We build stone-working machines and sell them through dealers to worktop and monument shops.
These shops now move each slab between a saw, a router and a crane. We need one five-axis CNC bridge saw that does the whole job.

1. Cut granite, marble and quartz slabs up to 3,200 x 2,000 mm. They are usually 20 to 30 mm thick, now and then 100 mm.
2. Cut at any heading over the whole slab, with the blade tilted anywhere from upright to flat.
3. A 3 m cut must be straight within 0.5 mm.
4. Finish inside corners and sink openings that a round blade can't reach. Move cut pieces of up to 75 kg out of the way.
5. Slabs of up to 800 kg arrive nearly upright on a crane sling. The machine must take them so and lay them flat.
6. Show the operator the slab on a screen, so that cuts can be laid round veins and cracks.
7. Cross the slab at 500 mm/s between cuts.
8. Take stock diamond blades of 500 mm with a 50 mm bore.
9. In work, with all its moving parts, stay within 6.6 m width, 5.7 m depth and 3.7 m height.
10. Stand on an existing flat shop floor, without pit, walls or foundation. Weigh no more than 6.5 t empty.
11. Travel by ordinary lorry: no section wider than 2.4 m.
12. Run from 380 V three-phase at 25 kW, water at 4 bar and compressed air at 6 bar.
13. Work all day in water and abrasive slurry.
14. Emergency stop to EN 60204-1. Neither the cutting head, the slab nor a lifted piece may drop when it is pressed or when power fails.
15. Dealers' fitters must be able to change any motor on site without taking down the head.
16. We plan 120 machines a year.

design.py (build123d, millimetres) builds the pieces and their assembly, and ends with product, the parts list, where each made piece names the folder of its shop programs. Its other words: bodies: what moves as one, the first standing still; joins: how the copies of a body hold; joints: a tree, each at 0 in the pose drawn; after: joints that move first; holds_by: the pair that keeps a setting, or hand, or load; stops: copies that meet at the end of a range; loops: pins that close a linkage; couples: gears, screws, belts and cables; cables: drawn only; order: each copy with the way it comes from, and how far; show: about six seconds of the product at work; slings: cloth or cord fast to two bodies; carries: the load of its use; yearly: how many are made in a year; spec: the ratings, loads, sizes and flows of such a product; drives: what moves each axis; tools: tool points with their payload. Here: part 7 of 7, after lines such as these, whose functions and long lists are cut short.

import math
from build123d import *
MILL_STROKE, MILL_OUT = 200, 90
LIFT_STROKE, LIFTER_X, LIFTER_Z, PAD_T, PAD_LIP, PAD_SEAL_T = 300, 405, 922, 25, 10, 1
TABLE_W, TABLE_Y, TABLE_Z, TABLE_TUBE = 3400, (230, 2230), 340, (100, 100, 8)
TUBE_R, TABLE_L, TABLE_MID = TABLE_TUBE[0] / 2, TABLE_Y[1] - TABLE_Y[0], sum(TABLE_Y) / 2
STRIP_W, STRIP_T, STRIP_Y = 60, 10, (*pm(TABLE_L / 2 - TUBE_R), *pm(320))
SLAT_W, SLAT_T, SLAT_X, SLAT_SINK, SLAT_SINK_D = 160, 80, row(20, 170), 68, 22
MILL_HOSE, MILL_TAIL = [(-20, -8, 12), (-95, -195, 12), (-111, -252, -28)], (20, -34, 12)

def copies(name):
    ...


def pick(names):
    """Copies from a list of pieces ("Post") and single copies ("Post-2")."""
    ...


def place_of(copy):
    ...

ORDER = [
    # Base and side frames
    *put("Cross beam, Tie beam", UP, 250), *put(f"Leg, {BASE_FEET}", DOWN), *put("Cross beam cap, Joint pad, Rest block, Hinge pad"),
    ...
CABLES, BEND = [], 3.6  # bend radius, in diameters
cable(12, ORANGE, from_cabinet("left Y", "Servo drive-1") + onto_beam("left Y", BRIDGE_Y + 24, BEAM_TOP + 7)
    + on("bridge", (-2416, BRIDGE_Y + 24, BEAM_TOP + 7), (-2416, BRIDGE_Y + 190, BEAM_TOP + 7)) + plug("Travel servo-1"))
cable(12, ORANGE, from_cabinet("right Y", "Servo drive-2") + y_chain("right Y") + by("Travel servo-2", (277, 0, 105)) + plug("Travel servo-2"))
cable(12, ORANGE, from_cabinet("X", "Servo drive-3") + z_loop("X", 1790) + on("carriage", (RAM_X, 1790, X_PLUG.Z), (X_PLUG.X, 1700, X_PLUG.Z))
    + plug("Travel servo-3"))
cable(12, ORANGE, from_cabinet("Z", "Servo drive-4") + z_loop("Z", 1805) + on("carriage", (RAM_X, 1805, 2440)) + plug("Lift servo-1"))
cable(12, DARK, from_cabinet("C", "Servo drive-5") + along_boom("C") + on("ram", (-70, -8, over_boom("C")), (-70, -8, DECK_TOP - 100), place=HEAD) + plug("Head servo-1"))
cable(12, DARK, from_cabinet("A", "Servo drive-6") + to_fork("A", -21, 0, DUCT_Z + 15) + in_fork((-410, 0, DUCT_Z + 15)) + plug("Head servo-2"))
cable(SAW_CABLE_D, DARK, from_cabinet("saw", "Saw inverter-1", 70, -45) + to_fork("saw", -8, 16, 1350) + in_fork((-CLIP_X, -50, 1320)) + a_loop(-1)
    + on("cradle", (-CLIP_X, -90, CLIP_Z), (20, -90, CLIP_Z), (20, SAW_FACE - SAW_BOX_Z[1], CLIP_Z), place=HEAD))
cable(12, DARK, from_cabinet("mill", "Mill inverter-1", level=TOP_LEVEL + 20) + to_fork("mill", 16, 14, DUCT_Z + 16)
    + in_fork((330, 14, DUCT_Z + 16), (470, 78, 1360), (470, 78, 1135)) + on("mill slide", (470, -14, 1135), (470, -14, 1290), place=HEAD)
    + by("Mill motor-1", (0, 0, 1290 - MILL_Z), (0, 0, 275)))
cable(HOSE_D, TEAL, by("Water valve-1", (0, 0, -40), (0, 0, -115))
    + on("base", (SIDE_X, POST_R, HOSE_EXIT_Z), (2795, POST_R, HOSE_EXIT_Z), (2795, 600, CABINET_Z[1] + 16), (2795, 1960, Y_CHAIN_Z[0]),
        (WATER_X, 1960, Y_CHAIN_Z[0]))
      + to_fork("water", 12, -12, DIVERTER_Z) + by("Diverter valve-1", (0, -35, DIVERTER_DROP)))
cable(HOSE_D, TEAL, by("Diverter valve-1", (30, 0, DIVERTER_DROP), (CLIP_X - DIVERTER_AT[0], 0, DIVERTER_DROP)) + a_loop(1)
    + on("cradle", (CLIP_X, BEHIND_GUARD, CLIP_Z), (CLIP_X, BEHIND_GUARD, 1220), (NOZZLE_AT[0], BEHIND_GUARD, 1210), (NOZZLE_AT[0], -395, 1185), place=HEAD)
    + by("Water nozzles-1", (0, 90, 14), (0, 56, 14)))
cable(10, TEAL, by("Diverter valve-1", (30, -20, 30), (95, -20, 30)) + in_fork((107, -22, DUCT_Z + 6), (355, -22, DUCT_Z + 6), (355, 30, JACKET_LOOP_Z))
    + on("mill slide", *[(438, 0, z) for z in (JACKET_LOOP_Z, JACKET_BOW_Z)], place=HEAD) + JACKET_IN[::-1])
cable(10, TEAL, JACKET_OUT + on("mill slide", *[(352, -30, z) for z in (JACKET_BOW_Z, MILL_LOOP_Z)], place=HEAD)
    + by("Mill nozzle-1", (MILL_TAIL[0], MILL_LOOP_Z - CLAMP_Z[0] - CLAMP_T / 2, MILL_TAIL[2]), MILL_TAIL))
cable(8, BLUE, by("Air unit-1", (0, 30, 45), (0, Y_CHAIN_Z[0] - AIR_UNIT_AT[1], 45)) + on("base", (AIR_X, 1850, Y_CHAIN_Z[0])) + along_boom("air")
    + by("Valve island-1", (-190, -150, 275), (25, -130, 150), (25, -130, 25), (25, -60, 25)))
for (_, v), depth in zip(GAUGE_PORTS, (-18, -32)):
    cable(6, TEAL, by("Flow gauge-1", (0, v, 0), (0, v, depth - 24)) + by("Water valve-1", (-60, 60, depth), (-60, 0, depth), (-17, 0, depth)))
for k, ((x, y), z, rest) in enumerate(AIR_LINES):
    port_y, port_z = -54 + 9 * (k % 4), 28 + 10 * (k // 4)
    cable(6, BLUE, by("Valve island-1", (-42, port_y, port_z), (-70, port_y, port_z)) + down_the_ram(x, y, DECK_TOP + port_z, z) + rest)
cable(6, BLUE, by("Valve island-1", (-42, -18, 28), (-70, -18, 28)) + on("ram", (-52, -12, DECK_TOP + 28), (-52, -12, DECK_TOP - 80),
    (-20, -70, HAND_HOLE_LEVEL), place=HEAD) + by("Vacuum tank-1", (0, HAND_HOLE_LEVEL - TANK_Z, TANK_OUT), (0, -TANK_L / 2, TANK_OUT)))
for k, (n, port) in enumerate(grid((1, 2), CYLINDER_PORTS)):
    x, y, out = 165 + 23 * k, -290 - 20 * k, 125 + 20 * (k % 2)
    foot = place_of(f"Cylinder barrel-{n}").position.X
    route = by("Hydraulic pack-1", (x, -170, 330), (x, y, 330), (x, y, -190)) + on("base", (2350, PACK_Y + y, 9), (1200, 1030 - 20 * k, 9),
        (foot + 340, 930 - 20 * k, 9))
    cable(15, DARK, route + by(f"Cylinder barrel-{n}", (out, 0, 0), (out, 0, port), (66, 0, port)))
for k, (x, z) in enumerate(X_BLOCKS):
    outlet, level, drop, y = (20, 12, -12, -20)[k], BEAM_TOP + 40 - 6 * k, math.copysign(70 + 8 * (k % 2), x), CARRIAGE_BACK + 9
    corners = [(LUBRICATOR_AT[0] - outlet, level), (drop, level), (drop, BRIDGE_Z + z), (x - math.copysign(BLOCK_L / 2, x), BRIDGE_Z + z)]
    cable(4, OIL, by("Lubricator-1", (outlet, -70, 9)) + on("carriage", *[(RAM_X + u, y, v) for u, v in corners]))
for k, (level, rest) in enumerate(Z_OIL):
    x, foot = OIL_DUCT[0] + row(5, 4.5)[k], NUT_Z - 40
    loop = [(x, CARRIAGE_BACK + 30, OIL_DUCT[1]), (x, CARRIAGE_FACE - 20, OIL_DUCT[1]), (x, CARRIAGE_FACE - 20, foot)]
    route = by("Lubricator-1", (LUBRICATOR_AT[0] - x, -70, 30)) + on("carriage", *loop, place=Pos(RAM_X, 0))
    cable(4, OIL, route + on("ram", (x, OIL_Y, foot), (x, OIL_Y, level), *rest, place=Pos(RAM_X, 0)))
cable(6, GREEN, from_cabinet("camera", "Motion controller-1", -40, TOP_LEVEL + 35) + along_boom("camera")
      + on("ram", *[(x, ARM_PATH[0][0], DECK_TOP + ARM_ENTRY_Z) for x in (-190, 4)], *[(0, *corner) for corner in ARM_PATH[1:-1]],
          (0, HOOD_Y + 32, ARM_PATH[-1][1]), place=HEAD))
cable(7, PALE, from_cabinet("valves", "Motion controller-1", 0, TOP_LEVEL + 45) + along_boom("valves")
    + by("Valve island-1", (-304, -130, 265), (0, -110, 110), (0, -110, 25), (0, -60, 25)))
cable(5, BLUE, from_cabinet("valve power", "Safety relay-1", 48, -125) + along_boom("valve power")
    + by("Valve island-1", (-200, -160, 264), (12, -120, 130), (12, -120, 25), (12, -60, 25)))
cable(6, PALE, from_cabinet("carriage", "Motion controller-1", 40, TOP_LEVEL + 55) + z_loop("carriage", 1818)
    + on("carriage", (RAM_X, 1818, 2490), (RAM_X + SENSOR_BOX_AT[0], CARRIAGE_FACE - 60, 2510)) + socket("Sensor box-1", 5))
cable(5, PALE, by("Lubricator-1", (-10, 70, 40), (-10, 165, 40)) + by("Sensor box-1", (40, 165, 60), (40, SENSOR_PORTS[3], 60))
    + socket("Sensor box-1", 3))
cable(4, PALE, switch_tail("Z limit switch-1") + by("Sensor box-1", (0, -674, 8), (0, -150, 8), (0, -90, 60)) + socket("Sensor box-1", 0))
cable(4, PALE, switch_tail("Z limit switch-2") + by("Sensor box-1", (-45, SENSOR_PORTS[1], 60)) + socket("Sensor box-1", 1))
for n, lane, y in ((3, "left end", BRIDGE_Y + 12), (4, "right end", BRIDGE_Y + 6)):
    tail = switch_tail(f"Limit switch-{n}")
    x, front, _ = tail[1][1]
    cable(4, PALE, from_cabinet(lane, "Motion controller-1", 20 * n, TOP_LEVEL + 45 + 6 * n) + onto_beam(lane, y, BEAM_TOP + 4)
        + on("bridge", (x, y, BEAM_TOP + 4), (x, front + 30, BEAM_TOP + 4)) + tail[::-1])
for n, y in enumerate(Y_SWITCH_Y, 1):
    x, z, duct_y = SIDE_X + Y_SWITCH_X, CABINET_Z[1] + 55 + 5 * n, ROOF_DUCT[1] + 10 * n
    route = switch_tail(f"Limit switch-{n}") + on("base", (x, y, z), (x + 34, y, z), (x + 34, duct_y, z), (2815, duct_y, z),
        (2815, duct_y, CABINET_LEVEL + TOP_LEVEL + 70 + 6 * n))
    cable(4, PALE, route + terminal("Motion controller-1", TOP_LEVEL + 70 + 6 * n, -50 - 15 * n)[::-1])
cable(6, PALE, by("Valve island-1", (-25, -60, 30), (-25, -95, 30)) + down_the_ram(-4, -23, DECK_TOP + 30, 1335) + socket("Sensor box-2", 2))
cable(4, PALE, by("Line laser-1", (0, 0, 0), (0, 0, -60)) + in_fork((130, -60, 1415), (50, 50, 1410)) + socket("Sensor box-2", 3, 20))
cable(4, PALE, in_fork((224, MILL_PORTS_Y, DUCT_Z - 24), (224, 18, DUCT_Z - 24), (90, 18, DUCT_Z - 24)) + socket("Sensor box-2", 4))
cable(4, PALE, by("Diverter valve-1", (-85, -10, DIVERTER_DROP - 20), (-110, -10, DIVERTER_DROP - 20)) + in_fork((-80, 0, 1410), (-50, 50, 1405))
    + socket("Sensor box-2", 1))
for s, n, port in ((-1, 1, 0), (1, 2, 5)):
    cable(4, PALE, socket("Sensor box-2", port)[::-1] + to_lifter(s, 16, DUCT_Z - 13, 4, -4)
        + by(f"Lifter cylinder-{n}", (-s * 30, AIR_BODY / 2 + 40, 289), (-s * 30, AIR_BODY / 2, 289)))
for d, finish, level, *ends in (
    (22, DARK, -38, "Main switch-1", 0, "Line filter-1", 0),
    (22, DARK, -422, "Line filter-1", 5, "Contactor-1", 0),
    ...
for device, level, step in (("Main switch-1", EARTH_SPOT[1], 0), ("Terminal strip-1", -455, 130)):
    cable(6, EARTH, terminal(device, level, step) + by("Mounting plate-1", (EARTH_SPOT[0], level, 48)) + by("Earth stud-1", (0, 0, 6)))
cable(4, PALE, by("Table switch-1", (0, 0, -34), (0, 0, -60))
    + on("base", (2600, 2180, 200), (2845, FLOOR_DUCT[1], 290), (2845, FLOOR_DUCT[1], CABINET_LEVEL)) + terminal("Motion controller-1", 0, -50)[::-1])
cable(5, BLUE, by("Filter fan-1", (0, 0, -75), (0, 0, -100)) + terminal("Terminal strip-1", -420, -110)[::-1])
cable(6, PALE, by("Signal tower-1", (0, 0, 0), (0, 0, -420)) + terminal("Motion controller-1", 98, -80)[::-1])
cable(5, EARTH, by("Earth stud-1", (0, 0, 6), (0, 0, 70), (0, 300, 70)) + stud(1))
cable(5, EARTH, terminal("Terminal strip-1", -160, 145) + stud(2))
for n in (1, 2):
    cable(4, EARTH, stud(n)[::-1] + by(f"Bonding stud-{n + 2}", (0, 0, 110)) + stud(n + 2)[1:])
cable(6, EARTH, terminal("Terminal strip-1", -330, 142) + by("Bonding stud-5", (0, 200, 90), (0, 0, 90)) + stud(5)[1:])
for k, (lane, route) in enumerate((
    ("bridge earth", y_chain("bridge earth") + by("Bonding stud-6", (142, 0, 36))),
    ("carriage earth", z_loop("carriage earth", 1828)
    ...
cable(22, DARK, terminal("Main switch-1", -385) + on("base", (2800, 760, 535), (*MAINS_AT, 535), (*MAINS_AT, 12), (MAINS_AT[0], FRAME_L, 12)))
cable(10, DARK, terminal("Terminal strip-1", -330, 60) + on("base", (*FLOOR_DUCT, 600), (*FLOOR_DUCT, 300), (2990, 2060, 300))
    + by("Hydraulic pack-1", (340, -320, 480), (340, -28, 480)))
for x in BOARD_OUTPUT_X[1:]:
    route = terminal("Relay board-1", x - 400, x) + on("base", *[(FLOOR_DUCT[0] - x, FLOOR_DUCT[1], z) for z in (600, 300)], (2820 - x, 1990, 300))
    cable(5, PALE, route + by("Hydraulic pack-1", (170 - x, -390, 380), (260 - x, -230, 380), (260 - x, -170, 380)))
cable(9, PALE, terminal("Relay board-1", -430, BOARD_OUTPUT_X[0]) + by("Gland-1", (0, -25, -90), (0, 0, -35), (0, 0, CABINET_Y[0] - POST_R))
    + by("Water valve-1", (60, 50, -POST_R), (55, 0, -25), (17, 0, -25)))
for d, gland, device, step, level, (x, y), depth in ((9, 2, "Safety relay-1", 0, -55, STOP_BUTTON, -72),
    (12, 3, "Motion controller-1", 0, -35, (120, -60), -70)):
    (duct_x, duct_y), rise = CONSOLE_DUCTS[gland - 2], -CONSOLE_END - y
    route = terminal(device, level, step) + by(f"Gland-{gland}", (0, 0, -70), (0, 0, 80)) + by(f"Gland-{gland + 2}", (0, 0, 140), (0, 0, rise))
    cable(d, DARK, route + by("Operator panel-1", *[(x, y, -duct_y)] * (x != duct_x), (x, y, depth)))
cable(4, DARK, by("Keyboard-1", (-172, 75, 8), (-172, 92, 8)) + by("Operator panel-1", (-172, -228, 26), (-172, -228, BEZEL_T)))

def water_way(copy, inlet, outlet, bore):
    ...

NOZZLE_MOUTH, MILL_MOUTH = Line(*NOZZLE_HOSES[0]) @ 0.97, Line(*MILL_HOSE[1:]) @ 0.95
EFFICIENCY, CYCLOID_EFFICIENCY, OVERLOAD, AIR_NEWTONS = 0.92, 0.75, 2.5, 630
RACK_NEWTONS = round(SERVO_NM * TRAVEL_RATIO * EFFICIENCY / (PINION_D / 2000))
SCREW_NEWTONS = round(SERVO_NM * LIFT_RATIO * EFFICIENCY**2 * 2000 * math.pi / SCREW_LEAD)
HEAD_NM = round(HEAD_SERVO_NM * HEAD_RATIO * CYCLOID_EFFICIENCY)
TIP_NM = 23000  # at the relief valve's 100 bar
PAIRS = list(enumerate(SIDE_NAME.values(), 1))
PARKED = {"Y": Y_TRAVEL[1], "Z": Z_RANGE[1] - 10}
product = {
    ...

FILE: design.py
    "drives": [
        {"joint": "Y", "by": ["Travel servo-1", "Travel servo rotor-1"], "rated": 2 * RACK_NEWTONS, "peak": 2 * OVERLOAD * RACK_NEWTONS,
            "speed": 500},  # the force is that of both saddles' servos
        {"joint": "X", "by": ["Travel servo-3", "Travel servo rotor-3"], "rated": RACK_NEWTONS, "peak": OVERLOAD * RACK_NEWTONS, "speed": 500},
        {"joint": "Z", "by": ["Lift servo-1", "Lift servo rotor-1"], "rated": SCREW_NEWTONS, "peak": 2 * SCREW_NEWTONS, "speed": 83, "brake": True},
        {"joint": "C", "by": ["Head servo-1", "Head servo rotor-1"], "rated": HEAD_NM, "peak": OVERLOAD * HEAD_NM, "speed": 90, "brake": True},
        {"joint": "A", "by": ["Head servo-2", "Head servo rotor-2"], "rated": HEAD_NM, "peak": OVERLOAD * HEAD_NM, "speed": 60, "brake": True},
        {"joint": "saw", "by": ["Saw motor-1", "Saw arbor-1"], "rated": 35, "peak": 70, "speed": 17400},
        {"joint": "mill", "by": ["Mill motor-1", "Mill rotor-1"], "rated": 1.7, "peak": 3, "speed": 108000},
        {"joint": "mill feed", "by": ["Mill cylinder-1", "Mill piston-1"], "rated": AIR_NEWTONS, "peak": 740, "speed": 150},
        *[{"joint": f"{side} lifter", "by": [f"Lifter cylinder-{n}", f"Lifter piston-{n}"], "rated": AIR_NEWTONS, "peak": 740, "speed": 200}
            for n, side in PAIRS],
        {"joint": "tip", "by": ["Cylinder barrel-1", "Cylinder rod-1"], "rated": 0.8 * TIP_NM, "peak": TIP_NM, "speed": 2},  # the torque is that of both cylinders on their shortest lever
    ],
    "tools": [
        {"on": "Saw arbor-1", "at": list(place_of("Blade-1").position), "payload_kg": 8},  # a heavier blade or a milling wheel
        *[{"on": pad_copy, "at": list((place_of(pad_copy) * Pos(0, 0, PAD_T)).position), "payload_kg": 37.5} for pad_copy in copies("Vacuum pad")],
        {"on": "Slat-10", "at": [SLAT_X[9], TABLE_MID, TABLE_Z + TUBE_R + STRIP_T + SLAT_T], "payload_kg": 800},
    ],
    "slings": [
        *[[copy, "bridge", "base"] for copy in pick("Front bellows, Rear bellows, Y chain")],
        *[[copy, "carriage", "bridge"] for copy in pick("Left bellows, Right bellows")],
        ["X chain-1", "bridge", "ram"],
    ],
    # Supply rails
    # 380 V three-phase, 50 A: mains cable 5 x 10 mm2 > main switch > line filter > contactor > fused terminal strip, all in 10 mm2; earth on its
    #   own stud, and from the earth bar to the bonding studs.
    #   Fuses 10 A > servo drives 1 to 6 (5.4 A, 17 A peak) > hybrid cables 4 x 1.5 mm2 with encoder and brake pairs > left Y, right Y, X, Z, C and A servos.
    #   Each drive's own braking resistor (100 ohm, 80 W) takes what its axis gives back, as Z does all the way down.
    #   Fuses 32 A > 4 x 6 mm2 > saw inverter > 4 x 6 mm2 > saw motor (22 A). Fuses 10 A > mill inverter > 4 x 1.5 mm2 > mill motor (7 A).
    #   Fuses 10 A > 4 x 1.5 mm2 > hydraulic pack's starter (5 A).
    # 24 V, 15 A: line filter > a short tap of 2.5 mm2 > control breaker (4 A) > power supply; about 10 A are drawn.
    #   Motion controller (1 A) > green bus leads > both inverters and the six drives, which read the absolute encoders.
    #   Controller > its own leads > operator panel with keyboard (2.5 A), camera, signal tower, valve island, table switch, Y and X limit switches.
    #   Controller > carriage sensor box > Z limit switches and lubricator (0.8 A).
    #   Valve island > fork sensor box > line laser, diverter valve (0.3 A) and the cylinders' reed switches.
    #   Terminal strip > cabinet fan (0.5 A), and relay board (fuse 5 A), whose contacts are fed only through the safety relay:
    #   K1 to K3 > Z, C and A brakes (0.6 A each); K4 > pump starter (0.2 A), K5 and K6 > table down and up valves (0.8 A), K7 > water valve (0.4 A).
    # Stop circuit, category 1 to EN 60204-1: stop button, two channels > safety relay, whose contacts open whatever the controller does:
    #   at once: the quick-stop inputs of all six drives and both inverters, which brake on their own ramps; the controller's stop input;
    #     the 24 V of K4 to K7 and of the valve island's coils, so that pump, table, water and air cylinders stop, and the ejector keeps the vacuum;
    #   after 0.3 s: the 24 V of K1 to K3, so that the Z, C and A brakes close while the servos still hold;
    #   after 0.5 s: safe torque off, two channels, looped through all six drives;
    #   after 3 s, when the blade has stood for a second: safe torque off of both inverters, and the contactor.
    #   The relay resets only on the panel's key, and only if the contactor's mirror contact has closed.
    "cables": CABLES,
    "order": ORDER,
    "show": [
        {"move": {"X": -600, "Y": -250, "Z": -209, "mill feed": -MILL_OUT, "saw": 720}, "seconds": 0.7},
        {"move": {"X": 500, "saw": 2160}, "seconds": 1, "steady": True},
        {"move": {"Z": 0, "C": 90, "A": 45, "saw": 2880}, "seconds": 0.7},
        {"move": {"Z": -99, "saw": 3240}, "seconds": 0.3},
        {"move": {"Y": 600, "saw": 4320}, "seconds": 0.8, "steady": True},
        {"move": {"Z": -60, "A": 0, "saw": 4680, "mill feed": MILL_STROKE - MILL_OUT, "mill": 720}, "seconds": 0.5},
        {"move": {"X": 200, "Z": -131, "mill": 3600}, "seconds": 0.6, "steady": True},
        {"move": {"Y": 300, "Z": -75, "mill feed": -MILL_OUT, "left lifter": LIFT_STROKE, "right lifter": LIFT_STROKE}, "seconds": 0.6},
        {"move": {"X": -200, "Z": 0}, "seconds": 0.4},
        {"move": {**PARKED, "X": 0, "C": 0, "A": 90, "left lifter": 0, "right lifter": 0}, "seconds": 0.9},
        {"move": {"tip": 75}, "seconds": 1},
    ],
    "carries": [{"on": copies("Slat"), "newtons": 7850}],
    "spec": {
        "grams": 5500000,
        "volts": 380,
        "watts": 25000,
        "flows": [  # the hoses, the diverter valve and the spindle's jacket join these
            water_way("Water valve-1", (0, 0, 64), (0, 0, -34), 15),
            water_way("Water nozzles-1", (0, 50, 14), NOZZLE_MOUTH, 8),
            water_way("Mill nozzle-1", Vector(MILL_TAIL) + Vector(0, 3, 0), MILL_MOUTH, 4),
        ],
    },
}
